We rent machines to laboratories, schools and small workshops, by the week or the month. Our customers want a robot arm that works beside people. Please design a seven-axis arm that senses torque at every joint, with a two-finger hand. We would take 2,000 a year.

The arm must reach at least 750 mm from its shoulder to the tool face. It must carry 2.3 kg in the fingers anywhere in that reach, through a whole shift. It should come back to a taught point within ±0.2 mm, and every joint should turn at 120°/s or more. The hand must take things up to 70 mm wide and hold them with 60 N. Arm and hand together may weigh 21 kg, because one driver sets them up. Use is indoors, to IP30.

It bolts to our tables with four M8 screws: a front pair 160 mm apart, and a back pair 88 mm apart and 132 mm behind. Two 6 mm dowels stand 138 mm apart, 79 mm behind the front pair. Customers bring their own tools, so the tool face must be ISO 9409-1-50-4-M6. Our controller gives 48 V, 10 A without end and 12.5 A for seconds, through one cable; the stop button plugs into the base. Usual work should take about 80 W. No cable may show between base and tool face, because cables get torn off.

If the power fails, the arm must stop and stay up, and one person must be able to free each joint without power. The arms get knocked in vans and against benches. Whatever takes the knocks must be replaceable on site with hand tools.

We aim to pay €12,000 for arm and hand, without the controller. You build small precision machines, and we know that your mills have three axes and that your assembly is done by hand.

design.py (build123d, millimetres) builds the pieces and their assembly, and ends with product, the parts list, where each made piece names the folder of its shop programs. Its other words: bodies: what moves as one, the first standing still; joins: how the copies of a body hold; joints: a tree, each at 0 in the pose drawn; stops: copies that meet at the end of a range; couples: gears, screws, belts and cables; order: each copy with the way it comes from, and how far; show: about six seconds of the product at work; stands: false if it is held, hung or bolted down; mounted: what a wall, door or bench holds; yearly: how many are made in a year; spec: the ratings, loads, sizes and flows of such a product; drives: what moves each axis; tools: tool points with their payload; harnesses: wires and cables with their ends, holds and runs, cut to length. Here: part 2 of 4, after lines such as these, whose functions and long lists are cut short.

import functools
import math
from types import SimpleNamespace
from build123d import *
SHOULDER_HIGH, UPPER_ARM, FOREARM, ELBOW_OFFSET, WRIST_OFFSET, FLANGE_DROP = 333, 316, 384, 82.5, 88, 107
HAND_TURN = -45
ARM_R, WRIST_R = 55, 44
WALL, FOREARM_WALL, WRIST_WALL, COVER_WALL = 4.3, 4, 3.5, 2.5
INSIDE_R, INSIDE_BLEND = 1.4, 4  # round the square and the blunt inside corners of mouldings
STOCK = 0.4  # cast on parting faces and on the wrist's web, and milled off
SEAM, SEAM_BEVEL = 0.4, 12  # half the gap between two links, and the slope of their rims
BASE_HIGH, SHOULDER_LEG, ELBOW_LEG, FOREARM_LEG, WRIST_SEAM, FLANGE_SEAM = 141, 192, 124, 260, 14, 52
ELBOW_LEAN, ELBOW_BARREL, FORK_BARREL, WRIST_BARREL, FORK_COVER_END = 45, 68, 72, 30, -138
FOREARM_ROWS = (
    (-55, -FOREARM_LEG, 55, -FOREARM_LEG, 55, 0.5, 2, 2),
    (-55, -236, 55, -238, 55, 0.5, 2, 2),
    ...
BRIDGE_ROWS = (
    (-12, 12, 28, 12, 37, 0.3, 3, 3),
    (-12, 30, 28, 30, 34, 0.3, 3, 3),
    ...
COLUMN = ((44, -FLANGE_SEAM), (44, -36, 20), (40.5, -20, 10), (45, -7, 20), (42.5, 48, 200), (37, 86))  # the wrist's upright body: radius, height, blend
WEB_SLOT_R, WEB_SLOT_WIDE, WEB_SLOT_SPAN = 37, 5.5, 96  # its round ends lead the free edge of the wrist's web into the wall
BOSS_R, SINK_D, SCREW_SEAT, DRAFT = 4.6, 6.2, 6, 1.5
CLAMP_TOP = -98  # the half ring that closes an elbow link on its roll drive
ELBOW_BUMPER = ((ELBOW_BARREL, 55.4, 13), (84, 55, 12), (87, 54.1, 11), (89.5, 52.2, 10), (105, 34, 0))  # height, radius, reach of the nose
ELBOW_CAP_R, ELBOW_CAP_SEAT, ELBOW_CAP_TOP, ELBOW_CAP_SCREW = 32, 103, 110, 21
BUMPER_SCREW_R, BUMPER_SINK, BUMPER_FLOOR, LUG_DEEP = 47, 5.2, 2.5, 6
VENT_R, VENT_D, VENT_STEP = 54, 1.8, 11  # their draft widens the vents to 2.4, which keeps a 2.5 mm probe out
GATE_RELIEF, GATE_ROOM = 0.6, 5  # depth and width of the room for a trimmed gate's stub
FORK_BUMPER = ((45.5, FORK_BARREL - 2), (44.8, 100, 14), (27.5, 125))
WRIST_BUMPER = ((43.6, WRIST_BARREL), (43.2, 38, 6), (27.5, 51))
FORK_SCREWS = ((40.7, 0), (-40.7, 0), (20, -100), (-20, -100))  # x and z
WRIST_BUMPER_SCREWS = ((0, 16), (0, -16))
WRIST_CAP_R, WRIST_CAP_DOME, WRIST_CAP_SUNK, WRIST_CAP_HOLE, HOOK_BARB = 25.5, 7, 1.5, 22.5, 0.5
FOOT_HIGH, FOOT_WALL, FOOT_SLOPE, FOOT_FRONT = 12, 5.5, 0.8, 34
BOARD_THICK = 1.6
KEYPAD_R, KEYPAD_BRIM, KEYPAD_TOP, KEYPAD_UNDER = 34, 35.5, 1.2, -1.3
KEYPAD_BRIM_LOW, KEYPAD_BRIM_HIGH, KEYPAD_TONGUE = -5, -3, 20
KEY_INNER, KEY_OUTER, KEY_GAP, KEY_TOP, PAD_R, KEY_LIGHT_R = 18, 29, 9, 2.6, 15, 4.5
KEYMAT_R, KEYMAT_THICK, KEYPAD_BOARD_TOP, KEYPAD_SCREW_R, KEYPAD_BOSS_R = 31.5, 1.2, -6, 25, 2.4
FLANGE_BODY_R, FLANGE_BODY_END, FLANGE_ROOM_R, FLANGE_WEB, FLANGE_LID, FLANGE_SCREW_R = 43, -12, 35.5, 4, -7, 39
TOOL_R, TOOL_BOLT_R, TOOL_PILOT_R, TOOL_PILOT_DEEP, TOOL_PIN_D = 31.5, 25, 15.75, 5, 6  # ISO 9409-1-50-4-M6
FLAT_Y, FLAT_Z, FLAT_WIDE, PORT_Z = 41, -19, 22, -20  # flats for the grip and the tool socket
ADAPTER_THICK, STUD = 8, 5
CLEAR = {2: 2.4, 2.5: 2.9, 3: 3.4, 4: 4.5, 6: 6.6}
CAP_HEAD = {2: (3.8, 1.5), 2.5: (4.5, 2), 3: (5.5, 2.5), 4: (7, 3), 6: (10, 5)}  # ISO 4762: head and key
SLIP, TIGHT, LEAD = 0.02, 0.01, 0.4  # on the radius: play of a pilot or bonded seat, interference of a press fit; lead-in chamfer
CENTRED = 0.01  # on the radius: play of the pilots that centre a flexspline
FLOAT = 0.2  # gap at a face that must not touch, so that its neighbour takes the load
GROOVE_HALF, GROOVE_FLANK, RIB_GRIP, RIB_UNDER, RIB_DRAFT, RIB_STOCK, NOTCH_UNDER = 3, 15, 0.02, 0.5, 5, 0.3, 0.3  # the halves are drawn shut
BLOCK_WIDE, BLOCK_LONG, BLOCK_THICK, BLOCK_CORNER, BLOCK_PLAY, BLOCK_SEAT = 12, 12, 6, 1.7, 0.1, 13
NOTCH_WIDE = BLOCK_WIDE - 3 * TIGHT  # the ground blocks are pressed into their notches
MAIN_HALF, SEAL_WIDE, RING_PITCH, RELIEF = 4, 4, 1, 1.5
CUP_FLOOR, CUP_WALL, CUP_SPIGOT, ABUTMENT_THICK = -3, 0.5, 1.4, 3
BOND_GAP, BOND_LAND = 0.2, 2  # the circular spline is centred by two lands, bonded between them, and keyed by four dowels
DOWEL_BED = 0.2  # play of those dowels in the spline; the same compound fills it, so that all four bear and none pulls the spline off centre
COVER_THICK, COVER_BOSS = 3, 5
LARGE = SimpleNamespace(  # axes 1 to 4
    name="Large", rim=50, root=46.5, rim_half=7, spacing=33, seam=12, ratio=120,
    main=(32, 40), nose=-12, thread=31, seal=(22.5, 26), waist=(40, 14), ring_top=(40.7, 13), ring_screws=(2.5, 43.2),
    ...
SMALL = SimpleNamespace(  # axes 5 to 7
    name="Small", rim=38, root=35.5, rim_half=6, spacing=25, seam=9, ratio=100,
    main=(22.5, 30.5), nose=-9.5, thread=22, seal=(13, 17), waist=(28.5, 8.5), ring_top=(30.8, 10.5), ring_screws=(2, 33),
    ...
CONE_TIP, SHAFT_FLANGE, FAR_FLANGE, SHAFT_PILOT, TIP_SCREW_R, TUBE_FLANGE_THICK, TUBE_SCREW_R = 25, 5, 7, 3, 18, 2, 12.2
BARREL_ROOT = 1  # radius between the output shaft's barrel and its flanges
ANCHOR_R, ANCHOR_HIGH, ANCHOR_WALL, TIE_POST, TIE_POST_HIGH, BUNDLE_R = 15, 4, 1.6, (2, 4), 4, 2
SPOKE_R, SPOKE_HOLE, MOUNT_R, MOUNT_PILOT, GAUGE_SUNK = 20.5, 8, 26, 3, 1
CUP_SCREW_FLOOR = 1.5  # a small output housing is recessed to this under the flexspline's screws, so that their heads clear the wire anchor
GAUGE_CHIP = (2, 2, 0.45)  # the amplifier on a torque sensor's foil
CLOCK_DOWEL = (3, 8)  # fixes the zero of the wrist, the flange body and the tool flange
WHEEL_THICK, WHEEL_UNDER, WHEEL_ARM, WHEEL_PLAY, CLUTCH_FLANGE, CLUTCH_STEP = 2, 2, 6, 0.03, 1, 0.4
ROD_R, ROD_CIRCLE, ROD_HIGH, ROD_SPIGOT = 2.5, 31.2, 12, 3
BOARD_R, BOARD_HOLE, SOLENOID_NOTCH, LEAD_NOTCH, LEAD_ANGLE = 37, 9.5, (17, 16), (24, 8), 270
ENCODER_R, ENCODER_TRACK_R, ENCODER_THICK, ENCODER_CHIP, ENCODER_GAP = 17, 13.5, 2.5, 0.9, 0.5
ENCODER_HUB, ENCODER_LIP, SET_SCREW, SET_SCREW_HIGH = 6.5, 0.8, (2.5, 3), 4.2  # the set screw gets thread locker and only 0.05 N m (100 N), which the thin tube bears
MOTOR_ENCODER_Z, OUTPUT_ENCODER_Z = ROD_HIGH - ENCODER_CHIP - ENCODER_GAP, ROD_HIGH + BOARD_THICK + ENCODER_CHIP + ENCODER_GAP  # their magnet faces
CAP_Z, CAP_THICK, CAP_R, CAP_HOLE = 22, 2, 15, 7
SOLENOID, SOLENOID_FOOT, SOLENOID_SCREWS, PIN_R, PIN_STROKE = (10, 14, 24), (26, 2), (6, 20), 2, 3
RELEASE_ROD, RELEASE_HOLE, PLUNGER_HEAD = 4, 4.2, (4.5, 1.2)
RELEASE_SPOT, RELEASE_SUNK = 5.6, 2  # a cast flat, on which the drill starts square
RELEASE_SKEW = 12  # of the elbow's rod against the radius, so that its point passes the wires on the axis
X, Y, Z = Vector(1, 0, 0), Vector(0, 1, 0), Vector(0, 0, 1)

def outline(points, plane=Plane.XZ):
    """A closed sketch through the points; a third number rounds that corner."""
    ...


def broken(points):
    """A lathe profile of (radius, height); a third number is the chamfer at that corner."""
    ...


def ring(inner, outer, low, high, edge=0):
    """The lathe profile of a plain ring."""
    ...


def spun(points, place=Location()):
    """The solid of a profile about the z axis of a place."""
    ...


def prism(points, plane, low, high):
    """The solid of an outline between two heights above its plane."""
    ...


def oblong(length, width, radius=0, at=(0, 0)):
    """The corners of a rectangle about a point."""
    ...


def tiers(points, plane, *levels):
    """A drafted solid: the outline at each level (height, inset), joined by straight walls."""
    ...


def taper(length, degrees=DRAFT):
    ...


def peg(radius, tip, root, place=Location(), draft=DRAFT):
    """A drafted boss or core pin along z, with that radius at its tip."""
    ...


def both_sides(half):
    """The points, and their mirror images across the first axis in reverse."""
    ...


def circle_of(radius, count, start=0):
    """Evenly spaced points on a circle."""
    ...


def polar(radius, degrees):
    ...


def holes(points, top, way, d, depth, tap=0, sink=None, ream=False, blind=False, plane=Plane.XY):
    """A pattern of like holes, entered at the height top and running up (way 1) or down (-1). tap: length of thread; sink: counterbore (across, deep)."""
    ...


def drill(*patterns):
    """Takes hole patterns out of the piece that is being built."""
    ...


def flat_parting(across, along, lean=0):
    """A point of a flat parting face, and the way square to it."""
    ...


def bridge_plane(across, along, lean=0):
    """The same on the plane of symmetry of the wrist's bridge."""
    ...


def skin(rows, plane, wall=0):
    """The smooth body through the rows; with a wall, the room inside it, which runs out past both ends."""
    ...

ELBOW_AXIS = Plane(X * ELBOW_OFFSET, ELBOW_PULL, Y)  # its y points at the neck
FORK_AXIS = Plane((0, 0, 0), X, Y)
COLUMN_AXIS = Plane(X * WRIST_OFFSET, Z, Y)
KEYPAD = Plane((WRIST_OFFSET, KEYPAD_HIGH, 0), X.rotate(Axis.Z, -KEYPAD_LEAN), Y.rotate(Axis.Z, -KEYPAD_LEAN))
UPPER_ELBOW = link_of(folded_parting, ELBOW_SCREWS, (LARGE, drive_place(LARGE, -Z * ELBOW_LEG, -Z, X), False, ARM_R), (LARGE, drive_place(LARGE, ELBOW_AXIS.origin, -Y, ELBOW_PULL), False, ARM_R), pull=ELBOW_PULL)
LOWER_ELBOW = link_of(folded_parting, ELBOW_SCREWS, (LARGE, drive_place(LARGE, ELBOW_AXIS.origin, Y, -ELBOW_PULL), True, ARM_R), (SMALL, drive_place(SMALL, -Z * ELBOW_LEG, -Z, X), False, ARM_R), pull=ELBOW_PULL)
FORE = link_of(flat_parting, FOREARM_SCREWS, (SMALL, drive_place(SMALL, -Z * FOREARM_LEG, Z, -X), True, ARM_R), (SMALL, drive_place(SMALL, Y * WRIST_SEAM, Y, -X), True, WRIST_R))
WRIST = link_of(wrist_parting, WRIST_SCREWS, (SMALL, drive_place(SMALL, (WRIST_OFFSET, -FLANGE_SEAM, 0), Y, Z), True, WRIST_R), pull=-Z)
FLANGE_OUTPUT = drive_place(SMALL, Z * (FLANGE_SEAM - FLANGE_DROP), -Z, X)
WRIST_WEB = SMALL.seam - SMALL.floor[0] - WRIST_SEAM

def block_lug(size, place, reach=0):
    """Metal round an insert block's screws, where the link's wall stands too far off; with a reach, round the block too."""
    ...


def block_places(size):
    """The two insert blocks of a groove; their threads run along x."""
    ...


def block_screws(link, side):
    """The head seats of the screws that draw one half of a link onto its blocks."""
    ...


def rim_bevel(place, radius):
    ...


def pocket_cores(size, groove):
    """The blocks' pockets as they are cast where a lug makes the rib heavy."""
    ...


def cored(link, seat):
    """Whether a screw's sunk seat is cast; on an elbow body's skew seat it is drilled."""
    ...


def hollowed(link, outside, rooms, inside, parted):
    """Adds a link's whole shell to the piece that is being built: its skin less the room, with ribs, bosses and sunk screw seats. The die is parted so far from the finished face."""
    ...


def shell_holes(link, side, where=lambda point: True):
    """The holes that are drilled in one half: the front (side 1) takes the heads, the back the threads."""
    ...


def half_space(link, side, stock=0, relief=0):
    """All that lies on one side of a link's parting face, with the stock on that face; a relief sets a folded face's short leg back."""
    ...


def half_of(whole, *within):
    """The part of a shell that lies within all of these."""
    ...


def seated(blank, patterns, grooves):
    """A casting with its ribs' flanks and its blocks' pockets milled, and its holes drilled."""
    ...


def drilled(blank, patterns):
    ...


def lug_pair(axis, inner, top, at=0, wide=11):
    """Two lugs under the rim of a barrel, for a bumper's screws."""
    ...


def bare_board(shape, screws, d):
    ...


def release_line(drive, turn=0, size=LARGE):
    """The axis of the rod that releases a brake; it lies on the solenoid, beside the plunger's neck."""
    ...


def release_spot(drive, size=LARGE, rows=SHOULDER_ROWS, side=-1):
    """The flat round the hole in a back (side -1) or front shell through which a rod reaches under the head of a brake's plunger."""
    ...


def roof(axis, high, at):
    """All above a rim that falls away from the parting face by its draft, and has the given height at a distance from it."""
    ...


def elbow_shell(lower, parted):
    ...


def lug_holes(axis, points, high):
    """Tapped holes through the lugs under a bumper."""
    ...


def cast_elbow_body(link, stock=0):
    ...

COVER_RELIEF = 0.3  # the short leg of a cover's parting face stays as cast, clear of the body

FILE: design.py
def cast_elbow_cover(link, stock=0):
    blank = half_of(elbow_shell(link is LOWER_ELBOW, stock), half_space(link, -1, stock, COVER_RELIEF), prism(oblong(400, 400), Plane.XY, CLAMP_TOP, 200))
    return blank, shell_holes(link, -1, lambda point: point.Z > CLAMP_TOP) + lug_holes(ELBOW_AXIS, [(-BUMPER_SCREW_R, 0)], ELBOW_BARREL)


CLAMP_GAP = 0.15  # lets the clamp squeeze the drive
CLAMP_RIM = (Pos(0, 0, CLAMP_TOP + SEAM - 0.2) * Rot(180, 0, 0), ARM_R)


def cast_elbow_clamp(link, stock=0):
    with BuildPart() as clamp:
        add(half_of(elbow_shell(link is LOWER_ELBOW, 0), prism(oblong(200, 400, at=(stock - 100 - CLAMP_GAP, 0)), Plane.XY, -200, CLAMP_TOP + 1)))
        add(rim_bevel(*CLAMP_RIM), mode=Mode.SUBTRACT)
    return clamp.part, shell_holes(link, -1, lambda point: point.Z < CLAMP_TOP)


OPEN_SEATS = [seat.position for seat in block_screws(UPPER_ELBOW, 1) if not cored(UPPER_ELBOW, seat)]


def make_upper_elbow_body():
    with BuildPart() as body:
        add(seated(*cast_elbow_body(UPPER_ELBOW), UPPER_ELBOW.grooves))
        for seat in OPEN_SEATS:  # these seats lie close under the skin, and open to the side
            add(prism(oblong(10, SINK_D - 0.1, at=(seat.Y + math.copysign(5, seat.Y), seat.Z)), Plane.YZ, seat.X, ARM_R), mode=Mode.SUBTRACT)
    return body.part


def make_upper_elbow_cover():
    return seated(*cast_elbow_cover(UPPER_ELBOW), UPPER_ELBOW.grooves[1:])


def make_upper_elbow_clamp():
    return seated(*cast_elbow_clamp(UPPER_ELBOW), UPPER_ELBOW.grooves[:1])


def make_lower_elbow_body():
    return seated(*cast_elbow_body(LOWER_ELBOW), LOWER_ELBOW.grooves)


def make_lower_elbow_cover():
    return seated(*cast_elbow_cover(LOWER_ELBOW), LOWER_ELBOW.grooves[:1])


def make_lower_elbow_clamp():
    return seated(*cast_elbow_clamp(LOWER_ELBOW), LOWER_ELBOW.grooves[1:])


def bumper_body(wall=0):
    """The elbow's bumper about z: a blunt cone with a nose over the neck, on +y."""
    wires = []
    for k, (high, radius, nose) in enumerate(ELBOW_BUMPER):
        drop, shrink = ((0.4, 1), (0.1, 1), (0.4, 0.9), (0.65, 0.75), (1.6, -0.3))[k]
        points = [Vector(c, s, 0) * (radius - wall * shrink + nose * max(s, 0) ** 8) + Z * (high - wall * drop) for c, s in circle_of(1, 36, -90)]
        wires.append(Wire(Edge.make_spline(points, periodic=True, parameters=list(range(len(points) + 1)))))
    return Solid.make_loft(wires, ruled=True)


def bumper_posts(points, high, body):
    """Adds the wells for a bumper's screws, each joined to the wall beside it, and standing on the shell's lug."""
    with BuildPart(mode=Mode.PRIVATE) as posts:
        for x, y in points:
            shape = oblong(16, BUMPER_SINK + 3, 3.8, (x + math.copysign(8 - BUMPER_SINK / 2 - 1.5, x), y))
            add(tiers(shape, Plane.XY, (high, 0), (high + 50, -taper(50, 0.7))))
        add(body, mode=Mode.INTERSECT)
    add(posts.part)
    add([peg(2.5, high - taper(abs(x) - 2.5, FOOT_SLOPE), high + 1, Pos(x, y)) for x, y in points])
    add([peg(BUMPER_SINK / 2, 0, 50, Pos(x, y, high + BUMPER_FLOOR), 0.7) for x, y in points], mode=Mode.SUBTRACT)
    drill(holes(points, high - 1, 1, CLEAR[2.5], BUMPER_FLOOR + 1))


def gate_relief(radius, seat):
    """Sinks a cap's seat under the cap's gate, on +y."""
    add(tiers(oblong(GATE_ROOM, 6, at=(0, radius - 3)), Plane.XY, (seat - GATE_RELIEF, taper(GATE_RELIEF, 5)), (seat, 0)), mode=Mode.SUBTRACT)


BUMPER_SCREWS = ((BUMPER_SCREW_R, 0), (-BUMPER_SCREW_R, 0))
VENTS = [polar(VENT_R, 90 + k * VENT_STEP) for k in (-1, 0, 1)]


def make_elbow_bumper():
    with BuildPart() as bumper:
        add(bumper_body())
        with BuildPart(mode=Mode.SUBTRACT) as room:
            add(bumper_body(COVER_WALL))
            _, shoulder, *_, top = room.edges().filter_by(lambda edge: edge.is_closed).sort_by(Axis.Z)
            fillet([shoulder, top], INSIDE_BLEND)
        bumper_posts(BUMPER_SCREWS, ELBOW_BARREL, bumper_body(COVER_WALL / 2))
        add(peg(ELBOW_CAP_R + 0.15, ELBOW_CAP_SEAT, ELBOW_CAP_TOP), mode=Mode.SUBTRACT)
        gate_relief(ELBOW_CAP_R, ELBOW_CAP_SEAT)
        with BuildSketch(Plane.XY.offset(ELBOW_CAP_SEAT - 3)):  # the opening under the cap, with a tab for its screw
            Circle(ELBOW_CAP_R - 3)
            with Locations((0, -ELBOW_CAP_SCREW - 6)):
                SlotOverall(22, 10, rotation=90, mode=Mode.SUBTRACT)
        extrude(amount=4, mode=Mode.SUBTRACT)
        add(peg(2.6, ELBOW_CAP_SEAT - 5, ELBOW_CAP_SEAT - 1, Pos(0, -ELBOW_CAP_SCREW)))
        drill(holes([(0, -ELBOW_CAP_SCREW)], ELBOW_CAP_SEAT, -1, 1.75, 5))
        add([peg(VENT_D / 2, ELBOW_BUMPER[1][0] - 1, ELBOW_CAP_TOP, Pos(x, y)) for x, y in VENTS], mode=Mode.SUBTRACT)
    return bumper.part


def elbow_release_hole():
    """The way to the plunger of axis 4, which stands beyond the lower elbow's shell, under its bumper."""
    line = release_line(ELBOW_AXIS.location.inverse() * LOWER_ELBOW.drives[0], 90 + RELEASE_SKEW)
    mouth = max((point for point, _ in bumper_body().find_intersection_points(line)), key=line.direction.dot)
    return holes([(0, 0)], 0.5, -1, RELEASE_HOLE, 2 * COVER_WALL, plane=Plane(mouth, Z, line.direction))


def make_lower_elbow_bumper():
    return drilled(make_elbow_bumper(), [elbow_release_hole()])


def dome(radius, rim, high, hollow):
    """Adds a domed cap on z = 0, hollow out to a radius."""
    with BuildSketch(Plane.XZ) as section:
        with BuildLine():
            Polyline((hollow - 0.1, 0.6), (hollow, 0), (radius, 0), (radius - 0.1, rim))
            TangentArc((0, high), (radius - 0.1, rim), tangent=(1, 0))
            Line((0, high), (0, high - 2.2))
            TangentArc((0, high - 2.2), (hollow - 0.1, 0.6), tangent=(1, 0))
        make_face()
    revolve(section.sketch, Axis.Z)


def make_elbow_cap():
    at = Pos(0, -ELBOW_CAP_SCREW)
    with BuildPart() as cap:
        dome(ELBOW_CAP_R, 2, ELBOW_CAP_TOP - ELBOW_CAP_SEAT, ELBOW_CAP_R - 3)
        add(peg(3.8, 0, 3.6, at))
        add(peg(2.3, 1.5, 8, at), mode=Mode.SUBTRACT)
        drill(holes([(0, -ELBOW_CAP_SCREW)], 0, 1, 2.4, 1.5))
    return cap.part


# ---------------------------------------------------------------- forearm
def bumper_cone(profile, wall=0):
    """A round bumper about z; with a wall, the room in it."""
    (r0, z0), (r1, z1, blend), (r2, z2) = profile
    top = z2 - wall * 1.6
    corner = (r2 + (r1 - r2) * (z2 - top) / (z2 - z1) - wall * 1.35, top)
    return spun([(0, z0 - wall), (r0 - wall, z0 - wall), (r1 - wall, z1 - wall / 3, blend - wall), (*corner, INSIDE_BLEND) if wall else corner, (0, top)], Rot(0, 0, -70))


FORK_POINTS = [(x, -z) for x, z in FORK_SCREWS]


def fork_zone(gap=0):
    """The stretch of the forearm that its bumper covers, seen along the wrist's axis."""
    end = -FORK_COVER_END - gap
    return prism([(-70, -70), (70, -70), (70, end + taper(70, 4)), (0, end), (-70, end + taper(70, 4))], Plane.XY, FORK_BARREL - 5, 150)


@functools.cache
def forearm_shell(parted):
    turned = FORK_AXIS.location * Rot(0, 0, -60)
    lugs = [block_lug(SMALL, FORE.grooves[0][1] * Rot(0, 0, turn), WRIST_R) for turn in (0, 180)]
    lugs += [lug for x, y in FORK_POINTS[::2] for lug in lug_pair(FORK_AXIS, x - 2.7, FORK_BARREL, y)]
    with BuildPart() as shell:
        outside = [spun(ring(0, WRIST_R, WRIST_SEAM, FORK_BARREL + 2), turned), skin(FOREARM_ROWS, flat_parting)]
        hollowed(FORE, outside, [spun(ring(0, WRIST_R - FOREARM_WALL, WRIST_SEAM - 1, FORK_BARREL + 3), turned), skin(FOREARM_ROWS, flat_parting, FOREARM_WALL)], lugs, parted)
        with BuildPart(mode=Mode.SUBTRACT):
            add(roof(FORK_AXIS, FORK_BARREL, 0))
            add(fork_zone().moved(FORK_AXIS.location), mode=Mode.INTERSECT)
        blunt = [(FORK_COVER_END - 3, 0), *both_sides([(FORK_COVER_END - 2, 20), (FORK_COVER_END + 13, 26.5), (FORK_COVER_END + 18, 24)])]
        gable = [(FORK_BARREL + 3, 0), *both_sides([(FORK_BARREL + 3 - taper(30, 6), 30), (FORK_BARREL - 4, 30)])]
        with BuildPart(mode=Mode.SUBTRACT):  # a drafted rebate takes the feather edge off the opening's end
            add(prism(blunt, Plane.ZX, 0, 2 * FORK_BARREL))
            add(prism([(x, y) for y, x in gable], Plane.XY, -FOREARM_LEG, 0), mode=Mode.INTERSECT)
    return shell.part


def forearm_release():
    """The release hole of axis 5, in the front shell."""
    return release_spot(FORE.drives[0], SMALL, FOREARM_ROWS, 1)


def cast_forearm_half(side, stock=0):
    spots = [forearm_release()] if side > 0 else []
    with BuildPart() as half:
        add(half_of(forearm_shell(-side * stock), half_space(FORE, side, stock)))
        add(pocket_cores(SMALL, FORE.grooves[0][1]), mode=Mode.SUBTRACT)
        for spot in spots:
            add(peg(RELEASE_SPOT / 2, 0, WALL, spot.location, 3), mode=Mode.SUBTRACT)
    drillings = shell_holes(FORE, side) + lug_holes(FORK_AXIS, [(x, y) for x, y in FORK_POINTS if x * side > 0], FORK_BARREL)
    return half.part, drillings + [holes([(0, 0)], 0, -1, RELEASE_HOLE, 10, plane=spot) for spot in spots]


def make_forearm_front():
    return seated(*cast_forearm_half(1), FORE.grooves)


def make_forearm_back():
    return seated(*cast_forearm_half(-1), FORE.grooves)


def fork_body(wall=0):
    """The forearm's bumper about the wrist's axis, with its tail on +y."""
    with BuildPart(mode=Mode.PRIVATE) as body:
        add(bumper_cone(FORK_BUMPER, wall))
        add(skin(FOREARM_ROWS, flat_parting, wall).moved(FORK_AXIS.location.inverse()))
    return body.part


def cap_seat(top):
    """Cuts the recess and the hole that a wrist cap snaps into, with a notch for the cap's gate on +y."""
    add(peg(WRIST_CAP_R + 0.15, top - WRIST_CAP_SUNK, top + 5), mode=Mode.SUBTRACT)
    add(tiers(oblong(GATE_ROOM, 2, at=(0, WRIST_CAP_R + GATE_RELIEF - 1)), Plane.XY, (top - WRIST_CAP_SUNK, 0), (top, -taper(WRIST_CAP_SUNK))), mode=Mode.SUBTRACT)
    add(spun(ring(0, WRIST_CAP_HOLE, top - 5, top)), mode=Mode.SUBTRACT)


def make_forearm_bumper():
    with BuildPart() as bumper:
        add(fork_body())
        add(fork_zone(0.2).moved(Pos(0, 0, 5)), mode=Mode.INTERSECT)
        add(fork_body(COVER_WALL), mode=Mode.SUBTRACT)
        bumper_posts(FORK_POINTS, FORK_BARREL, fork_body(COVER_WALL / 2))
        cap_seat(FORK_BUMPER[-1][1])
    return bumper.part


def make_wrist_cap():
    catch, face = WRIST_CAP_SUNK - 1.6 * COVER_WALL - FLOAT, WRIST_CAP_HOLE - 0.15
    with BuildPart() as cap:
        dome(WRIST_CAP_R, WRIST_CAP_SUNK, WRIST_CAP_DOME, face - 0.6)
        with BuildPart():  # two hooks with a lead-in
            revolve(outline([(face - 1, 1.6), (face - 0.85, catch - 2.5), (face, catch - 2.5), (face + HOOK_BARB, catch - 0.4), (face + HOOK_BARB, catch), (face, catch), (face, 1.6)]), Axis.Z)
            add(tiers(oblong(60, 10), Plane.XY, (-6, 0), (2, -0.3)), mode=Mode.INTERSECT)
    return cap.part


# ---------------------------------------------------------------- wrist
WRIST_BORE = WRIST_R - WRIST_WALL
MOUNT_BORE, MOUNT_DOWEL = SMALL.main[1] + 0.3 + SLIP, (-MOUNT_R, 0)  # the pilot and the dowel on a small drive's output


def column(wall=0):
    (r0, y0), (r1, y1) = COLUMN[0], COLUMN[-1]
    return spun([(0, y0 - wall), (r0 - wall, y0 - wall), *((r - wall, y, blend) for r, y, blend in COLUMN[1:-1]), (r1 - wall, y1 + wall), (0, y1 + wall)], COLUMN_AXIS.location * Rot(0, 0, 50))


def tongue_notch():
    edge = KEYPAD_TONGUE / 2 + 0.15
    return prism([(-edge, KEYPAD_BRIM_HIGH), (0, KEYPAD_BRIM_HIGH - 0.3), (edge, KEYPAD_BRIM_HIGH), (edge, 5), (-edge, 5)], Plane.YZ, 28, 45).moved(KEYPAD.location)


def bumper_room():
    """The room behind the wrist's web."""
    return peg(WRIST_BORE - 0.6, WRIST_WEB + FLANGE_WEB, WRIST_BARREL + 1, Rot(0, 0, 180))


@functools.cache
def wrist_shell(parted):
    web_top, turned = WRIST_WEB + FLANGE_WEB, Rot(0, 0, 180)
    barrel = spun([(0, -WRIST_SEAM), (WRIST_R - 0.3, -WRIST_SEAM), (WRIST_R, 0), (WRIST_R - 0.5, WRIST_BARREL), (0, WRIST_BARREL)], turned)
    pilot = [(MOUNT_BORE + 2.8, WRIST_WEB), (MOUNT_BORE + 2.5, WRIST_WEB - MOUNT_PILOT), (MOUNT_BORE - STOCK, WRIST_WEB - MOUNT_PILOT), (MOUNT_BORE - STOCK - 0.3, WRIST_WEB - STOCK)]
    drive_room = spun([(0, -WRIST_SEAM - 1), (WRIST_BORE - 0.5, -WRIST_SEAM - 1), (WRIST_BORE, 0), (WRIST_BORE - 0.4, WRIST_WEB), *pilot, (0, WRIST_WEB - STOCK)], turned)
    with BuildPart(mode=Mode.PRIVATE) as passage:
        add(skin(BRIDGE_ROWS, bridge_plane, WRIST_WALL))
        add(peg(WRIST_BORE - 1.2, WRIST_WEB, web_top, turned), mode=Mode.SUBTRACT)
        add(peg(MOUNT_BORE + 4, -WRIST_SEAM, WRIST_WEB + 1, turned), mode=Mode.SUBTRACT)
    with BuildPart(mode=Mode.PRIVATE) as web_slot:
        with BuildSketch(Plane.XY.offset(WRIST_WEB - 1)):
            with BuildLine(mode=Mode.PRIVATE):
                middle = CenterArc((0, 0), WEB_SLOT_R, -WEB_SLOT_SPAN / 2, WEB_SLOT_SPAN)
            SlotArc(middle, WEB_SLOT_WIDE)
        extrude(amount=FLANGE_WEB + 2, taper=2 * DRAFT)
    cable_way = tiers(oblong(31, 19, 8, (5.5, 0)), Plane.XY, (WRIST_WEB - 1, 0), (web_top + 1, 0.3))
    collar = spun([(KEYPAD_R - 1, KEYPAD_BRIM_LOW - 2), (42, KEYPAD_BRIM_LOW - 5), (42, 12), (KEYPAD_R - 1, 12)], KEYPAD.location * Rot(0, 0, 50))
    seat = [(0, KEYPAD_BRIM_LOW - 0.5), (KEYPAD_R - 1.5, KEYPAD_BRIM_LOW - 0.5), (KEYPAD_BRIM + 0.15, KEYPAD_BRIM_LOW), (KEYPAD_BRIM + 0.15, KEYPAD_BRIM_HIGH), (KEYPAD_R + 0.2, KEYPAD_BRIM_HIGH + 0.3), (KEYPAD_R + 0.2, 0.6), (44, -2.5), (44, 20), (0, 20)]
    with BuildPart() as shell:
        rooms = [drive_room, bumper_room(), cable_way, web_slot.part, passage.part, column(WRIST_WALL)]
        hollowed(WRIST, [barrel, skin(BRIDGE_ROWS, bridge_plane), column()], rooms, [collar], parted)
        add(rim_bevel(Pos(0, 0, -WRIST_SEAM), WRIST_R - 0.3), mode=Mode.SUBTRACT)
        add(spun(seat, KEYPAD.location * Rot(0, 0, 50)), mode=Mode.SUBTRACT)
        add(tongue_notch(), mode=Mode.SUBTRACT)
        for x, y, z in [seat.position for side in (1, -1) for seat in block_screws(WRIST, side)]:  # these wells graze the skin, and open to the side
            out = math.copysign(1, z)
            add(tiers(oblong(5, SINK_D - 1.2, at=(x + math.copysign(2.5, x - WRIST_OFFSET), y)), Plane.XY, (z + out / 4, 0), (z + out * 8, -taper(8))), mode=Mode.SUBTRACT)
    return shell.part


def cast_wrist_half(side, stock=0):
    return half_of(wrist_shell(-side * stock), half_space(WRIST, side, stock)), shell_holes(WRIST, side)


def wrist_web_holes():
    through = functools.partial(holes, top=WRIST_WEB, way=1, depth=FLANGE_WEB)
    return through(circle_of(MOUNT_R, 6, 30), d=CLEAR[3]), through([MOUNT_DOWEL], d=CLOCK_DOWEL[0] + SLIP, ream=True), through(WRIST_BUMPER_SCREWS, d=2.5, tap=FLANGE_WEB)


def make_wrist_cover():
    return seated(*cast_wrist_half(1), WRIST.grooves)


def make_wrist_body():
    with BuildPart() as body:
        add(seated(*cast_wrist_half(-1), WRIST.grooves))
        revolve(outline(ring(0, MOUNT_BORE, 0, WRIST_WEB)), Axis.Z, mode=Mode.SUBTRACT)
        drill(*wrist_web_holes())
    return body.part


def make_wrist_bumper():
    top, foot = WRIST_BUMPER[-1][1], WRIST_WEB + FLANGE_WEB
    with BuildPart() as bumper:
        add(bumper_cone(WRIST_BUMPER))
        add(bumper_cone(WRIST_BUMPER, COVER_WALL), mode=Mode.SUBTRACT)
        cap_seat(top)
        for x, y in WRIST_BUMPER_SCREWS:  # two wells reach down to the wrist's web
            add(prism(oblong(13, 15.5, 4, (x, y + math.copysign(1.75, y))), Plane.XY, top - 1.6 * COVER_WALL, top - WRIST_CAP_SUNK))
            add(peg(BUMPER_SINK / 2 + 1.5, foot, top - 2, Pos(x, y)))
            add(peg(BUMPER_SINK / 2, foot + 2, top, Pos(x, y)), mode=Mode.SUBTRACT)
        drill(holes(WRIST_BUMPER_SCREWS, foot, 1, CLEAR[2.5], 2))
    return bumper.part


# ---------------------------------------------------------------- keypad
KEYPAD_SCREWS = circle_of(KEYPAD_SCREW_R, 4, 45)


def key_shapes(grow, high):
    """Four keys round the direction pad."""
    with BuildSketch(Plane.XY.offset(high)) as keys:
        Circle(KEY_OUTER + grow)
        Circle(KEY_INNER - grow, mode=Mode.SUBTRACT)
        for turn in (45, -45):
            Rectangle(80, KEY_GAP - 2 * grow, rotation=turn, mode=Mode.SUBTRACT)
        fillet([corner for corner in keys.vertices() if abs(corner.Y) > 1], 2)
        Circle(PAD_R + grow)
    return keys.sketch


def make_keypad_disc():
    inner = KEYMAT_R + 0.4
    with BuildPart() as disc:
        top = [(KEYPAD_BRIM, KEYPAD_BRIM_HIGH), (KEYPAD_R, KEYPAD_BRIM_HIGH), (KEYPAD_R - 0.15, KEYPAD_TOP, 0.8), (0, KEYPAD_TOP)]
        revolve(outline([(0, KEYPAD_UNDER), (inner, KEYPAD_UNDER), (inner + 0.15, KEYPAD_BRIM_LOW), (KEYPAD_BRIM, KEYPAD_BRIM_LOW), *top]), Axis.Z)
        with BuildPart():  # the tongue droops over the wrist's front and keys the disc
            revolve(outline([(inner + 1, KEYPAD_BRIM_HIGH), (39, KEYPAD_BRIM_HIGH), (38.9, -1), (inner + 1, KEYPAD_TOP - 0.1)]), Axis.Z)
            add(tiers(oblong(30, KEYPAD_TONGUE, at=(35, 0)), Plane.XY, (KEYPAD_BRIM_HIGH, 0), (2, 0.15)), mode=Mode.INTERSECT)
        split(bisect_by=Plane.YZ.offset(GATE_RELIEF - KEYPAD_BRIM))  # a flat on the brim for the gate
        extrude(key_shapes(0.3, KEYPAD_UNDER), 5, mode=Mode.SUBTRACT)
        add([peg(KEYPAD_BOSS_R, KEYPAD_BOARD_TOP, KEYPAD_UNDER, Pos(x, y)) for x, y in KEYPAD_SCREWS])
        add([peg(0.8, KEYPAD_BOARD_TOP + 5.5, KEYPAD_BOARD_TOP, Pos(x, y), 0.7) for x, y in KEYPAD_SCREWS], mode=Mode.SUBTRACT)
    return disc.part


def make_keymat():
    under = KEYPAD_UNDER - KEYMAT_THICK
    with BuildPart() as mat:
        revolve(outline([(0, under), (KEYMAT_R - 1.6, under), (KEYMAT_R - 1.4, KEYPAD_BOARD_TOP), (KEYMAT_R, KEYPAD_BOARD_TOP), (KEYMAT_R - 0.15, KEYPAD_UNDER), (0, KEYPAD_UNDER)]), Axis.Z)
        extrude(key_shapes(0, KEYPAD_UNDER), KEY_TOP - KEYPAD_UNDER, taper=2)
        add([peg(1.5, KEYPAD_BOARD_TOP + 2.2, under, Pos(x, y)) for x, y in KEY_SWITCHES])
        add(peg(KEY_LIGHT_R, KEY_TOP, under), mode=Mode.SUBTRACT)
        add([peg(KEYPAD_BOSS_R + 0.3, KEYPAD_UNDER, under, Pos(x, y)) for x, y in KEYPAD_SCREWS], mode=Mode.SUBTRACT)
    return mat.part


KEY_SWITCHES = circle_of((KEY_INNER + KEY_OUTER) / 2, 4) + circle_of(PAD_R - 4, 4)


def make_keypad_light():
    under = KEYPAD_UNDER - KEYMAT_THICK
    with BuildPart() as lens:
        add(peg(KEY_LIGHT_R, KEY_TOP, under))
        revolve(outline(ring(0, KEY_LIGHT_R + 1.5, KEYPAD_BOARD_TOP + 0.6, under)), Axis.Z)
        add(peg(KEY_LIGHT_R - 1.6, KEY_TOP - 2, KEYPAD_BOARD_TOP), mode=Mode.SUBTRACT)
    return lens.part


def make_keypad_board():
    with BuildSketch() as shape:
        Circle(KEYMAT_R)
    return bare_board(shape.sketch, KEYPAD_SCREWS, 2.4)


# ================================================================ drives
def turned(profile, *patterns):
    with BuildPart() as piece:
        revolve(outline(broken(profile)), Axis.Z)
        if patterns:
            drill(*patterns)
    return piece.part


def groove(size, middle):
    """The two rims of a mounting groove, from below; its mouth is eased to clear the run-out of the rib."""
    mouth = GROOVE_HALF + taper(size.flank - size.root, GROOVE_FLANK)
    rim = [(size.root, -size.rim_half), (size.rim, 1 - size.rim_half), (size.rim, -mouth - taper(size.rim - size.flank, 35)), (size.flank, -mouth), (size.root, -GROOVE_HALF)]
    return [(r, middle + z) for r, z in both_sides(rim)]

def notched(size, middle, profile, *patterns):
    """A housing whose groove has two opposite notches for the insert blocks."""
    with BuildPart() as housing:
        revolve(outline(broken(profile)), Axis.Z)
        with Locations(*(Pos(0, 0, middle) * place for place in block_places(size))):
            Box(NOTCH_WIDE, BLOCK_THICK, 2 * size.rim_half + 4, mode=Mode.SUBTRACT)
        drill(*patterns)
    return housing.part


def gear_top(size):
    return size.spacing + size.rim_half


def cover_top(size):
    return size.motor_top + COVER_THICK


TIP_SCREWS = circle_of(TIP_SCREW_R, 18, 10)


def ring_screws(size):
    return circle_of(size.ring_screws[1], 12, 15)


def cup_screws(size):
    return circle_of(size.cup_screws[1], 12, 15)


def spline_dowels(size):
    return circle_of(size.spline_circle, 4)


# Each turned piece has a drawing: its profile and its hole patterns.
def gear_housing(size):
    seat, seal, (waist, waist_z), top, (thread, circle) = size.main[0] + TIGHT / 2, size.seal[1], size.waist, gear_top(size), size.motor_screws
    step, lip = 0.2 - MAIN_HALF, size.nose + SEAL_WIDE
    nose = [(seal, size.nose, LEAD), (size.thread, size.nose, 0.7), (size.thread, step - RELIEF), (size.thread - 0.8, step - RELIEF), (size.thread - 0.8, step)]
    outside = [(seat, step, 0.3), (seat, MAIN_HALF), (seat + 2.5, MAIN_HALF), (seat + 2.5, MAIN_HALF + 1), (waist, waist_z), (waist, size.spacing - size.rim_half - 4), *groove(size, size.spacing)]
    bore, low, room = size.spline + SLIP, size.spline_z[0], size.cup + 1.4
    upper, lower = size.spline_z[1] - BOND_LAND, low + BOND_LAND
    bond = [(bore, upper), (size.spline + BOND_GAP, upper - 1), (size.spline + BOND_GAP, lower + 1), (bore, lower)]
    inside = [(bore, top, LEAD), *bond, (bore, low), (room, low, 0.3), (room, CUP_FLOOR - 1.2), (seal - 1.5, CUP_FLOOR - 1.2), (seal - 1.5, lip), (seal, lip)]
    dowel, long = size.spline_dowel
    return nose + outside + inside, holes(circle_of(circle, 4, 45), top, -1, thread, 10.5, tap=9, blind=True), holes(spline_dowels(size), low, -1, dowel, long / 2 + 0.6, ream=True, blind=True)


def make_gear_housing(size):
    return notched(size, size.spacing, *gear_housing(size))


def output_housing(size):
    seat, (low, high), (thread, _) = size.main[1], size.floor, size.ring_screws
    wall = seat + 0.3
    collar = [(wall, -size.rim_half), *groove(size, 0), (seat, size.rim_half, LEAD), (seat, -MAIN_HALF), (seat - 2.5, -MAIN_HALF)]
    bolts = holes(ring_screws(size), size.rim_half, -1, CLEAR[thread], 2 * size.rim_half)
    if size is LARGE:  # a cone reaches out to the far end of the output shaft
        pilot = size.seal[0] + CENTRED
        tip = [(ANCHOR_R, low, LEAD), (CONE_TIP, low, 0.6), (CONE_TIP, high + 2), (wall, size.nose - 1)]
        return [*tip, *collar, (seat - 2.5, size.nose - 1), (pilot, high + SHAFT_PILOT), (pilot, high), (ANCHOR_R, high)], bolts, holes(TIP_SCREWS, low, 1, CLEAR[3], high - low)
    bore, recess = size.boss[0], MOUNT_R - 2.5  # a flat cover, whose web is drilled to twelve spokes
    ledge, heads = high - 2, high - CUP_SCREW_FLOOR
    floor = [(bore, high), (bore, heads), (size.seal[0], heads), (size.seal[0], ledge), (ANCHOR_R, ledge)]
    face = [(ANCHOR_R, low + GAUGE_SUNK, LEAD), (recess, low + GAUGE_SUNK), (recess, low), (wall, low, 0.6)]
    web = [holes(circle_of(SPOKE_R, 12, 15), high, -1, SPOKE_HOLE, high - low), holes(cup_screws(size), high, -1, CLEAR[size.cup_screws[0]], CUP_SCREW_FLOOR), holes(circle_of(MOUNT_R, 6, 30), low, 1, 3, high - low, tap=high - low)]
    return [*face, *collar, (seat - 2.5, high), *floor], bolts, *web, holes([MOUNT_DOWEL], low, 1, CLOCK_DOWEL[0], high - low, ream=True)


def make_output_housing(size):
    return notched(size, 0, *output_housing(size))


def flange_ring(size):
    pilot, bore, (mouth, top), thick = size.main[1] - SLIP, size.main[1] - 2.7, size.ring_top, size.ring_top[1] - size.rim_half - FLOAT
    profile = [(bore, MAIN_HALF), (pilot, MAIN_HALF, 0.3), (pilot, size.rim_half + FLOAT), (size.root - 0.5, size.rim_half + FLOAT), (size.root - 0.5, top, LEAD), (mouth, top), (bore, MAIN_HALF + 2)]
    return profile, holes(ring_screws(size), top, -1, size.ring_screws[0], thick, tap=thick)


def make_flange_ring(size):
    return turned(*flange_ring(size))


def threaded_ring(size):
    outer = size.main[0] + 3.5
    return ring(size.thread, outer, size.nose, -MAIN_HALF), holes(circle_of((size.thread + outer) / 2, 2, 90), size.nose, 1, 2, 2.5, blind=True)


def make_threaded_ring(size):
    return turned(*threaded_ring(size))


TUBE_SCREWS, GAUGE_LEAD = circle_of(TUBE_SCREW_R, 3, 60), (TUBE_SCREW_R, 0)
SLEEVE = (LARGE.seal[0] - 1, LARGE.seal[0], LARGE.floor[1] + SHAFT_PILOT, CUP_FLOOR - 2)


def cup_spigot(size, face, way):
    """A spigot of the flexspline's bore on a face, from its root to its tip."""
    return [(size.boss[0] - CENTRED, face), (size.boss[0] - CENTRED, face + way * CUP_SPIGOT, 0.3)]


def output_shaft():
    """A spool whose thin barrel twists under the joint's torque. Its far flange is piloted in the output housing, and alone holds the sealing sleeve, which so carries no torque."""
    bore, barrel, flange, (pilot, _), low = LARGE.bore, LARGE.boss[0], SLEEVE[0] - SLIP, LARGE.seal, LARGE.floor[1]
    upper, lower = CUP_FLOOR - SHAFT_FLANGE, low + FAR_FLANGE
    far = [(bore, low, LEAD), (pilot, low, LEAD), (pilot, low + SHAFT_PILOT), (flange, low + SHAFT_PILOT), (flange, lower - 1), (flange - FLOAT, lower)]
    profile = [*far, (barrel, lower), (barrel, upper), (flange - FLOAT, upper), (flange - FLOAT, CUP_FLOOR, LEAD), *cup_spigot(LARGE, CUP_FLOOR, 1), (bore, CUP_FLOOR + CUP_SPIGOT)]
    through = functools.partial(holes, top=low, way=1, depth=FAR_FLANGE)
    past_root = FAR_FLANGE + BARREL_ROOT
    cup = holes(cup_screws(LARGE), CUP_FLOOR, -1, LARGE.cup_screws[0], SHAFT_FLANGE, tap=SHAFT_FLANGE)
    return profile, cup, through(TIP_SCREWS, d=3, tap=FAR_FLANGE), through(TUBE_SCREWS, d=2, depth=past_root, tap=past_root), through([GAUGE_LEAD], d=2.4, depth=past_root)


def make_output_shaft():
    profile, *patterns = output_shaft()
    with BuildPart() as shaft:
        revolve(outline(broken(profile)), Axis.Z)
        fillet(shaft.edges().filter_by(GeomType.CIRCLE).filter_by(lambda edge: math.isclose(edge.radius, LARGE.boss[0])), BARREL_ROOT)
        drill(*patterns)
    return shaft.part


def sealing_sleeve():
    """Its free end tapers, to pass under the seal's lip."""
    inner, outer, low, top = SLEEVE
    return ([(inner, low, 0.3), (outer, low), (outer, top - 1.5), (outer - LEAD, top), (inner, top)],)


def make_sealing_sleeve():
    return turned(*sealing_sleeve())


def output_hub():
    """Its two spigots centre the flexspline on the output housing."""
    low, bore, outer = SMALL.floor[1], SMALL.tube[1] + SLIP, SMALL.seal[0]
    profile = [(bore, low - CUP_SPIGOT, 0.3), *cup_spigot(SMALL, low, -1)[::-1], (outer, low, LEAD), (outer, CUP_FLOOR, LEAD), *cup_spigot(SMALL, CUP_FLOOR, 1), (bore, CUP_FLOOR + CUP_SPIGOT, 0.3)]
    return profile, holes(cup_screws(SMALL), CUP_FLOOR, -1, CLEAR[SMALL.cup_screws[0]], CUP_FLOOR - low)


def make_output_hub():
    return turned(*output_hub())


def abutment_ring(size):
    bore, outer, collar, thread = size.tube[1] + 0.1, size.boss[1], size.wave_z[0] - 3, size.cup_screws[0]
    profile = [(bore, -CUP_SPIGOT, LEAD), *cup_spigot(size, 0, -1)[::-1], (outer, 0, LEAD), (outer, ABUTMENT_THICK, LEAD), (bore + 1.3, ABUTMENT_THICK), (bore + 1.3, collar), (bore, collar)]
    tapped = size is SMALL  # the short drive is bolted from outside
    return profile, holes(cup_screws(size), 0, 1, thread if tapped else CLEAR[thread], ABUTMENT_THICK, tap=ABUTMENT_THICK * tapped)


def make_abutment_ring(size):
    return turned(*abutment_ring(size))


def sensor_tube(size):
    """Its far end is the output encoder ring's shoulder."""
    return (ring(*size.tube, size.floor[1] - TUBE_FLANGE_THICK, cover_top(size) + OUTPUT_ENCODER_Z + ENCODER_HUB - ENCODER_LIP, 0.3),)


def make_sensor_tube(size):
    return turned(*sensor_tube(size))


def tube_flange():
    top = LARGE.floor[1]
    return ring(LARGE.tube[1] + SLIP, ANCHOR_R - 2 * SLIP, top - TUBE_FLANGE_THICK, top, 0.3), holes([*TUBE_SCREWS, GAUGE_LEAD], top, -1, CLEAR[2], TUBE_FLANGE_THICK)


def make_tube_flange():
    return turned(*tube_flange())


def motor_housing(size):
    (_, _, seat, wide), foot, joint, top, (low, high) = size.front_bearing, size.spline_z[1] + FLOAT, gear_top(size), size.motor_top, size.stack
    stator, web, (thread, circle) = size.stator[1] + SLIP, size.front_z + wide, size.motor_screws
    spigot = [(seat - 1.5, foot + 1), (size.spline - 4, foot + 1), (size.spline - 4, foot), (size.spline, foot, LEAD), (size.spline, joint)]
    inside = [(size.mouth, top, 0.3), (size.mouth, high), (stator, high - 0.5), (stator, low), (stator - 1.2, low), (stator - 1.2, web), (seat, web, LEAD), (seat, size.front_z), (seat - 1.5, size.front_z)]
    if size is SMALL:  # four long screws hold cover and housing together
        return [*spigot, (size.cover, joint, LEAD), (size.cover, top, LEAD), *inside], holes(circle_of(circle, 4, 45), top, -1, CLEAR[thread], top - joint)
    wall = [(size.motor_flange, joint), (size.motor_flange, joint + 3), (size.motor_wall, joint + 3), (size.motor_wall, top - 12), (size.cover, top - 9), (size.cover, top, LEAD)]
    return spigot + wall + inside, holes(circle_of(circle, 4, 45), joint + 3, -1, CLEAR[thread], 3), holes(circle_of(size.cover_screws[1], 4, 45), top, -1, 2, 7, tap=6, blind=True)


def make_motor_housing(size):
    return turned(*motor_housing(size))


RODS = circle_of(ROD_CIRCLE, 3, 60)


def solenoid_screws(size):
    return oblong(*SOLENOID_SCREWS, at=(size.pin, 0))


def lead_post(size):
    return polar(size.post + 1.7, LEAD_ANGLE)


def motor_cover(size):
    (_, _, seat, wide), low, top, pilot, (thread, circle) = size.back_bearing, size.motor_top, cover_top(size), size.mouth - SLIP, size.cover_screws
    boss, under = top + COVER_BOSS, COVER_THICK + 0.8
    profile = [(seat, low - 0.8, LEAD), (pilot, low - 0.8, 0.3), (pilot, low), (size.cover, low), (size.cover, top, LEAD), (seat + 2, top), (seat + 2, boss, LEAD), (seat - 1.5, boss), (seat - 1.5, low + wide + FLOAT), (seat, low + wide + FLOAT)]
    brake = [holes(solenoid_screws(size), top, -1, 2, under, tap=under), holes([(size.pin, 0), lead_post(size)], top, -1, 2 * PIN_R + 0.2, under)]
    return profile, holes(circle_of(circle, 4, 45), top, -1, CLEAR[thread], COVER_THICK), holes(RODS, top, -1, ROD_SPIGOT, under, ream=True), *brake


def make_motor_cover(size):
    return turned(*motor_cover(size))


def motor_shaft(size):
    front, back, collar = size.front_bearing[0] + TIGHT / 2, size.back_bearing[0] + TIGHT / 2, size.front_bearing[1] - 0.2
    low, top, web = size.wave_z[0], cover_top(size) + MOTOR_ENCODER_Z - 1, size.front_z + size.front_bearing[3]
    steps = [(size.wave + 1.5 * TIGHT, size.wave_z[1]), (front, web), (collar, size.stack[0] - 1), (size.rotor - SLIP, size.stack[1] + 2), (size.wheel_seat + 2 * TIGHT, size.motor_top), (back, top)]
    profile = [(size.bore, low), (steps[0][0], low, 0.3)]
    for (radius, end), (following, _) in zip(steps, steps[1:]):
        profile += [(radius, end), (following, end)]
    return ([*profile, (back, top, 0.3), (size.bore, top)],)


def make_motor_shaft(size):
    return turned(*motor_shaft(size))


def star_shape(size):
    """Three short arms, between which the brake's pin drops."""
    with BuildSketch() as star:
        Circle(size.pin - PIN_R - 0.7)
        with PolarLocations(size.wheel / 2, 3, 60):
            RectangleRounded(size.wheel, WHEEL_ARM, 1.2)
        fillet([corner for corner in star.vertices() if abs(corner.Y) > 1 and math.hypot(corner.X, corner.Y) < size.pin - PIN_R], 1.2)
    return star.sketch


def wheel_heights(size):
    """The foot of the brake's hub, the seat of its disc springs, and the two faces of the star."""
    low = size.motor_top - WHEEL_UNDER - WHEEL_THICK
    return size.stack[1] + 2, low - size.disc_fitted - size.disc[2] * (size.discs - 1), low, low + WHEEL_THICK


def make_star_wheel(size):
    *_, low, top = wheel_heights(size)
    with BuildPart() as wheel:
        extrude(star_shape(size).moved(Pos(0, 0, low)), WHEEL_THICK)
        drill(holes([(0, 0)], top, -1, 2 * size.clutch[0], WHEEL_THICK))
    return wheel.part


def brake_hub(size):
    """The star wheel turns on it, under its flange; the step for the collar sets the springs' length."""
    (foot, seat, _, top), journal, step, flange = wheel_heights(size), size.clutch[0] - WHEEL_PLAY, size.clutch[0] - CLUTCH_STEP + 2 * TIGHT, size.clutch[1]
    outside = [(step, foot, 0.3), (step, seat), (journal, seat), (journal, top), (flange, top), (flange, top + CLUTCH_FLANGE, 0.3)]
    return ([(size.wheel_seat, foot, 0.3), *outside, (size.wheel_seat, top + CLUTCH_FLANGE, 0.3)],)


def make_brake_hub(size):
    return turned(*brake_hub(size))


def brake_collar(size):
    foot, seat, *_ = wheel_heights(size)
    bore, outer = size.clutch[0] - CLUTCH_STEP, size.clutch[1]
    return ([(bore, foot), (outer, foot, 0.3), (outer, seat, 0.3), (bore, seat, 0.15)],)


def make_brake_collar(size):
    return turned(*brake_collar(size))


def spacer_rod():
    spigot = ROD_SPIGOT / 2 + 1.5 * TIGHT
    return [(0, 0.2 - COVER_THICK), (spigot, 0.2 - COVER_THICK, 0.3), (spigot, 0), (ROD_R, 0), (ROD_R, ROD_HIGH), (0, ROD_HIGH)], holes([(0, 0)], ROD_HIGH, -1, 2.5, 7, tap=5.5, blind=True)


def make_spacer_rod():
    return turned(*spacer_rod())


BLOCK_SECTION = oblong(BLOCK_THICK, BLOCK_LONG, BLOCK_CORNER)


def block_thread():
    return holes([(0, 0)], BLOCK_WIDE / 2, -1, 3, BLOCK_WIDE, tap=BLOCK_WIDE, plane=Plane.YZ)


def make_insert_block():
    with BuildPart() as block:
        extrude(outline(BLOCK_SECTION, Plane.YZ), BLOCK_WIDE / 2, both=True)
        drill(block_thread())
    return block.part


def joint_board_shape():
    with BuildSketch() as shape:
        Circle(BOARD_R)
        Circle(BOARD_HOLE, mode=Mode.SUBTRACT)
        for (start, wide), angle in ((SOLENOID_NOTCH, 0), (LEAD_NOTCH, LEAD_ANGLE)):
            with PolarLocations(start + 15, 1, angle):
                RectangleRounded(30, wide, 1, mode=Mode.SUBTRACT)
    return shape.sketch


def make_joint_board():
    return bare_board(joint_board_shape(), RODS, 2.7)


def tie_tongue(reach, low, thick, way):
    """Adds a tongue from -x with a post beside the axis, to which the wires are tied."""
    deep, wide = TIE_POST
    add(prism(oblong(reach - BUNDLE_R, wide, at=(-(reach + BUNDLE_R) / 2, 0)), Plane.XY, low, low + thick))
    root = low + thick * (way > 0)
    add(tiers(oblong(deep, wide, 0.8, (-BUNDLE_R - deep / 2, 0)), Plane.XY, (root, 0.05), (root + way * TIE_POST_HIGH, 0.15)))


def make_drive_cap():
    foot = ROD_HIGH + BOARD_THICK
    with BuildPart() as cap:
        with BuildSketch(Plane.XY.offset(CAP_Z)):
            Circle(CAP_R)
            with PolarLocations(ROD_CIRCLE / 2, 3, 60):
                SlotCenterToCenter(ROD_CIRCLE, 6.6)
            Circle(CAP_HOLE, mode=Mode.SUBTRACT)
        extrude(amount=CAP_THICK)
        add([peg(2.9, foot, CAP_Z, Pos(x, y)) for x, y in RODS])
        add([peg(1.35, CAP_Z + CAP_THICK, foot, Pos(x, y)) for x, y in RODS], mode=Mode.SUBTRACT)
        tie_tongue(CAP_HOLE + 1, CAP_Z, CAP_THICK, 1)
    return cap.part


def make_wire_anchor():
    with BuildPart() as anchor:
        outer, inner = ANCHOR_R - SLIP, ANCHOR_R - ANCHOR_WALL
        revolve(outline([(inner, 0), (outer, 0), (outer - 0.05, ANCHOR_HIGH), (inner + 0.1, ANCHOR_HIGH)]), Axis.Z)
        tie_tongue(inner + 0.5, 0, ANCHOR_WALL, -1)
    return anchor.part


# ---------------------------------------------------------------- bought parts of the drives
def make_main_ring(size, outer):
    middle, roller, edge = sum(size.main) / 2, 2, size.main[outer]
    face = middle + (0.25 if outer else -0.25)
    track = [(face, roller), (face + roller, 0), (face, -roller)] if outer else [(face, roller), (middle + 0.2, roller), (middle + 0.2 + roller, 0), (middle + 0.2, -roller), (face, -roller)]
    return turned([(face, -MAIN_HALF), (edge, -MAIN_HALF, LEAD), (edge, MAIN_HALF, LEAD), (face, MAIN_HALF), *track])


def make_ball_ring(bearing, outer):
    bore, shoulder, outside, wide = bearing
    return turned(ring(shoulder + 0.05, outside, 0, wide, 0.3) if outer else ring(bore, shoulder, 0, wide))


def make_lip_seal(size):
    (lip, outer), low = size.seal, size.nose
    return turned([(lip + 0.6, low), (outer, low), (outer, low + SEAL_WIDE, 0.3), (outer - 1.2, low + SEAL_WIDE), (outer - 1.2, low + 1.2), (lip + 1.6, low + 1.2), (lip + 1, low + 3.6), (lip, low + 3.2), (lip - 0.02, low + 2.8)])


def make_circular_spline(size):
    dowel, long = size.spline_dowel
    return turned(ring(size.cup + 0.3, size.spline, *size.spline_z, LEAD), holes(spline_dowels(size), size.spline_z[0], 1, dowel + DOWEL_BED, long / 2 + 1, blind=True))


def make_flexspline(size):
    (bore, boss), (low, top), inner = size.boss, size.spline_z, size.cup - CUP_WALL
    cup = [(bore, CUP_FLOOR, 0.3), (size.cup, CUP_FLOOR, 1), (size.cup, low), (size.cup + 0.25, low), (size.cup + 0.25, top - 0.5), (inner, top - 0.5), (inner, CUP_FLOOR + CUP_WALL, 0.8), (boss, CUP_FLOOR + CUP_WALL), (boss, 0), (bore, 0)]
    return turned(cup, holes(cup_screws(size), 0, -1, CLEAR[size.cup_screws[0]], -CUP_FLOOR))


def make_wave_generator(size):
    (low, top), outer = size.wave_z, size.cup - CUP_WALL - 0.05
    balls = [(outer - 1, top), (outer - 1, top - 1), (outer - 5, top - 1), (outer - 5, top)]
    return turned([(size.wave, low), *((r, low + top - z) for r, z in balls[::-1]), (outer, low, 0.3), (outer, top), *balls, (size.wave, top, 0.3)])


def make_stator(size):
    """Stack and potted windings, with a sleeve that leads the three phases up through the motor cover."""
    (inner, outer), (low, high), end = size.stator, size.stack, size.winding
    with BuildPart() as stator:
        revolve(outline(broken(ring(inner, outer, low, high, LEAD))), Axis.Z)
        revolve(outline([(r, z, 1.5) for r, z in ring(inner + 1, outer - 2.2, low - end, high + end)]), Axis.Z)
        with Locations(Rot(0, 0, LEAD_ANGLE) * Pos(size.post - 0.3, 0, high + 2)):
            Box(7.6, 4, 2.6)
        with Locations((*lead_post(size), high + 2)):
            Cylinder(1.7, cover_top(size) - high, align=(Align.CENTER, Align.CENTER, Align.MIN))
    return stator.part


def make_rotor(size):
    return turned(ring(size.rotor, size.stator[0] - 0.6, size.stack[0] - 1, size.stack[1] + 1, 0.3))


def make_disc_spring(size):
    inner, outer, thick = size.disc
    return turned([(inner, 0), (inner + 0.4, 0), (outer, size.disc_fitted - thick), (outer, size.disc_fitted), (outer - 0.4, size.disc_fitted), (inner, thick)])


def make_motor_encoder_ring(size):
    """Its magnet face is at z = 0; its hub stands on the back bearing's inner ring, which sets the air gap."""
    bore, shoulder, _, wide = size.back_bearing
    foot = wide - COVER_THICK - MOTOR_ENCODER_Z
    return turned([(bore, foot, 0.3), (shoulder - 0.3, foot), (shoulder - 0.3, -ENCODER_THICK), (ENCODER_R, -ENCODER_THICK, 0.3), (ENCODER_R, 0), (bore, 0)])


SET_SCREW_PLANE = Plane(Z * SET_SCREW_HIGH, X, Y)


def make_output_encoder_ring(size):
    """Its magnet face is at z = 0; its lip rests on the sensor tube's end, and a set screw lets it off for a change of board."""
    (mouth, tube), (thread, wall), lip = size.tube, SET_SCREW, ENCODER_HUB - ENCODER_LIP
    hub = [(tube + wall, ENCODER_THICK), (tube + wall, ENCODER_HUB, 0.3), (mouth, ENCODER_HUB, 0.6), (mouth, lip), (tube + SLIP, lip)]
    return turned([(tube + SLIP, 0, 0.3), (ENCODER_R, 0), (ENCODER_R, ENCODER_THICK, 0.3), *hub], holes([(0, 0)], tube + wall, -1, thread, wall + 0.5, plane=SET_SCREW_PLANE))


def make_solenoid():
    deep, wide, high = SOLENOID
    with BuildPart() as frame:
        extrude(outline(oblong(deep, SOLENOID_FOOT[0], 1), Plane.XY), SOLENOID_FOOT[1])
        extrude(outline(oblong(deep, wide), Plane.XY), high)
        revolve(outline([(0, 0), (PIN_R + 0.05, 0), (PIN_R + 0.05, 3), (3.05, 3), (3.05, 17 + PIN_STROKE), (1.05, 17 + PIN_STROKE), (1.05, high), (0, high)]), Axis.Z, mode=Mode.SUBTRACT)
        drill(holes(oblong(*SOLENOID_SCREWS), 0, 1, CLEAR[2], SOLENOID_FOOT[1]))
    return frame.part


def make_brake_pin():
    """The solenoid's plunger with its bronze pin and its head for release by hand, drawn lifted."""
    tip, low, high = -COVER_THICK - 1.3, 3 + PIN_STROKE, 17 + PIN_STROKE
    (head, thick), neck = PLUNGER_HEAD, SOLENOID[2] + RELEASE_ROD
    return turned([(0, tip), (PIN_R, tip, LEAD), (PIN_R, low), (3, low), (3, high), (1, high), (1, neck), (head, neck, LEAD), (head, neck + thick), (0, neck + thick)])


def gauge_lead(size):
    """Where the four wires leave a torque sensor's foil."""
    return Vector(*GAUGE_LEAD, size.floor[0] + 1) if size is LARGE else Vector(SPOKE_R - 4.5, 0, size.floor[0] - 1)


def make_strain_gauge(size):
    end = gauge_lead(size)
    with BuildPart() as gauge:
        if size is LARGE:  # a foil round the output shaft's barrel
            low = size.floor[1] + FAR_FLANGE + 1
            revolve(outline(ring(size.boss[0], size.boss[0] + 1.2, low, low + 9), Plane.XZ.rotated((0, 0, -70))), Axis.Z, 140)
            add(spun(ring(0, 1, end.Z, low + 3), Pos(end.X, 0)))
            add(prism(oblong(*GAUGE_CHIP[:2], at=(0, low + 6)), Plane.YZ, size.boss[0] + 1, size.boss[0] + 1.2 + GAUGE_CHIP[2]))
        else:  # a foil with a finger on four of the spokes
            with BuildSketch(Plane.XY.offset(size.floor[0] + GAUGE_SUNK)):
                Circle(ANCHOR_R + 1.4)
                with PolarLocations(SPOKE_R - 2, 4):
                    Rectangle(8, 2.2)
                Circle(ANCHOR_R + 0.3, mode=Mode.SUBTRACT)
            extrude(amount=-0.4)
            extrude(outline(oblong(*GAUGE_CHIP[:2], at=(end.X + 2, 0)), Plane.XY.offset(size.floor[0] + GAUGE_SUNK - 0.4)), -GAUGE_CHIP[2])
            add(prism(oblong(1.2, 2, at=(end.X, 0)), Plane.XY, end.Z, size.floor[0] + GAUGE_SUNK))
    return gauge.part


def make_cap_screw(thread, length):
    head, key = CAP_HEAD[thread]
    with BuildPart() as screw:
        revolve(outline(broken([(0, -length), (thread / 2, -length, 0.12 * thread), (thread / 2, 0), (head / 2, 0), (head / 2, thread, 0.08 * thread), (0, thread)])), Axis.Z)
        with BuildSketch(Plane.XY.offset(thread)):
            RegularPolygon(key / 2, 6, major_radius=False)
        extrude(amount=-0.55 * thread, mode=Mode.SUBTRACT)
    return screw.part


def make_set_screw():
    thread, length = SET_SCREW
    with BuildPart() as screw:
        revolve(outline(broken([(0, -length), (thread / 2, -length, 0.12 * thread), (thread / 2, 0), (0, 0)])), Axis.Z)
        with BuildSketch():
            RegularPolygon(0.65, 6, major_radius=False)
        extrude(amount=-1.2, mode=Mode.SUBTRACT)
    return screw.part


def make_tapping_screw(length):
    with BuildPart() as screw:
        revolve(outline([(0, -length), (0.2, -length), (1.1, 1.76 - length), (1.1, 0), (2.1, 0), (2.1, 1.06), (1.4, 1.8), (0, 1.8)]), Axis.Z)
        with BuildSketch(Plane.XY.offset(1.8)):
            Rectangle(2.2, 0.5)
            Rectangle(0.5, 2.2)
        extrude(amount=-0.95, mode=Mode.SUBTRACT)
    return screw.part


def make_standoff(thread, flats, length):
    with BuildPart() as post:
        with BuildSketch():
            RegularPolygon(flats / 2, 6, major_radius=False)
        extrude(amount=length)
        revolve(outline(ring(0, thread / 2, -STUD, 0)), Axis.Z)
        drill(holes([(0, 0)], length, -1, thread, min(length - 0.5, 8)))
    return post.part


# ================================================================ flange and guiding grip
FLANGE_MOUNT = (FLANGE_OUTPUT * Pos(0, 0, SMALL.floor[0])).position.Z
FLANGE_SCREWS, FLANGE_DOWEL = circle_of(FLANGE_SCREW_R, 6), polar(FLANGE_SCREW_R, 30)
GRIP_FLAT, SOCKET_FLAT = Plane((0, FLAT_Y, PORT_Z), X, Y), Plane((0, -FLAT_Y, PORT_Z), X, -Y)
BRACKET_SCREWS, WIRE_HOLE = ((6.5, 0), (-6.5, 0)), 5
TOOL_BOLTS, TOOL_PIN = circle_of(TOOL_BOLT_R, 4), polar(TOOL_BOLT_R, -HAND_TURN)
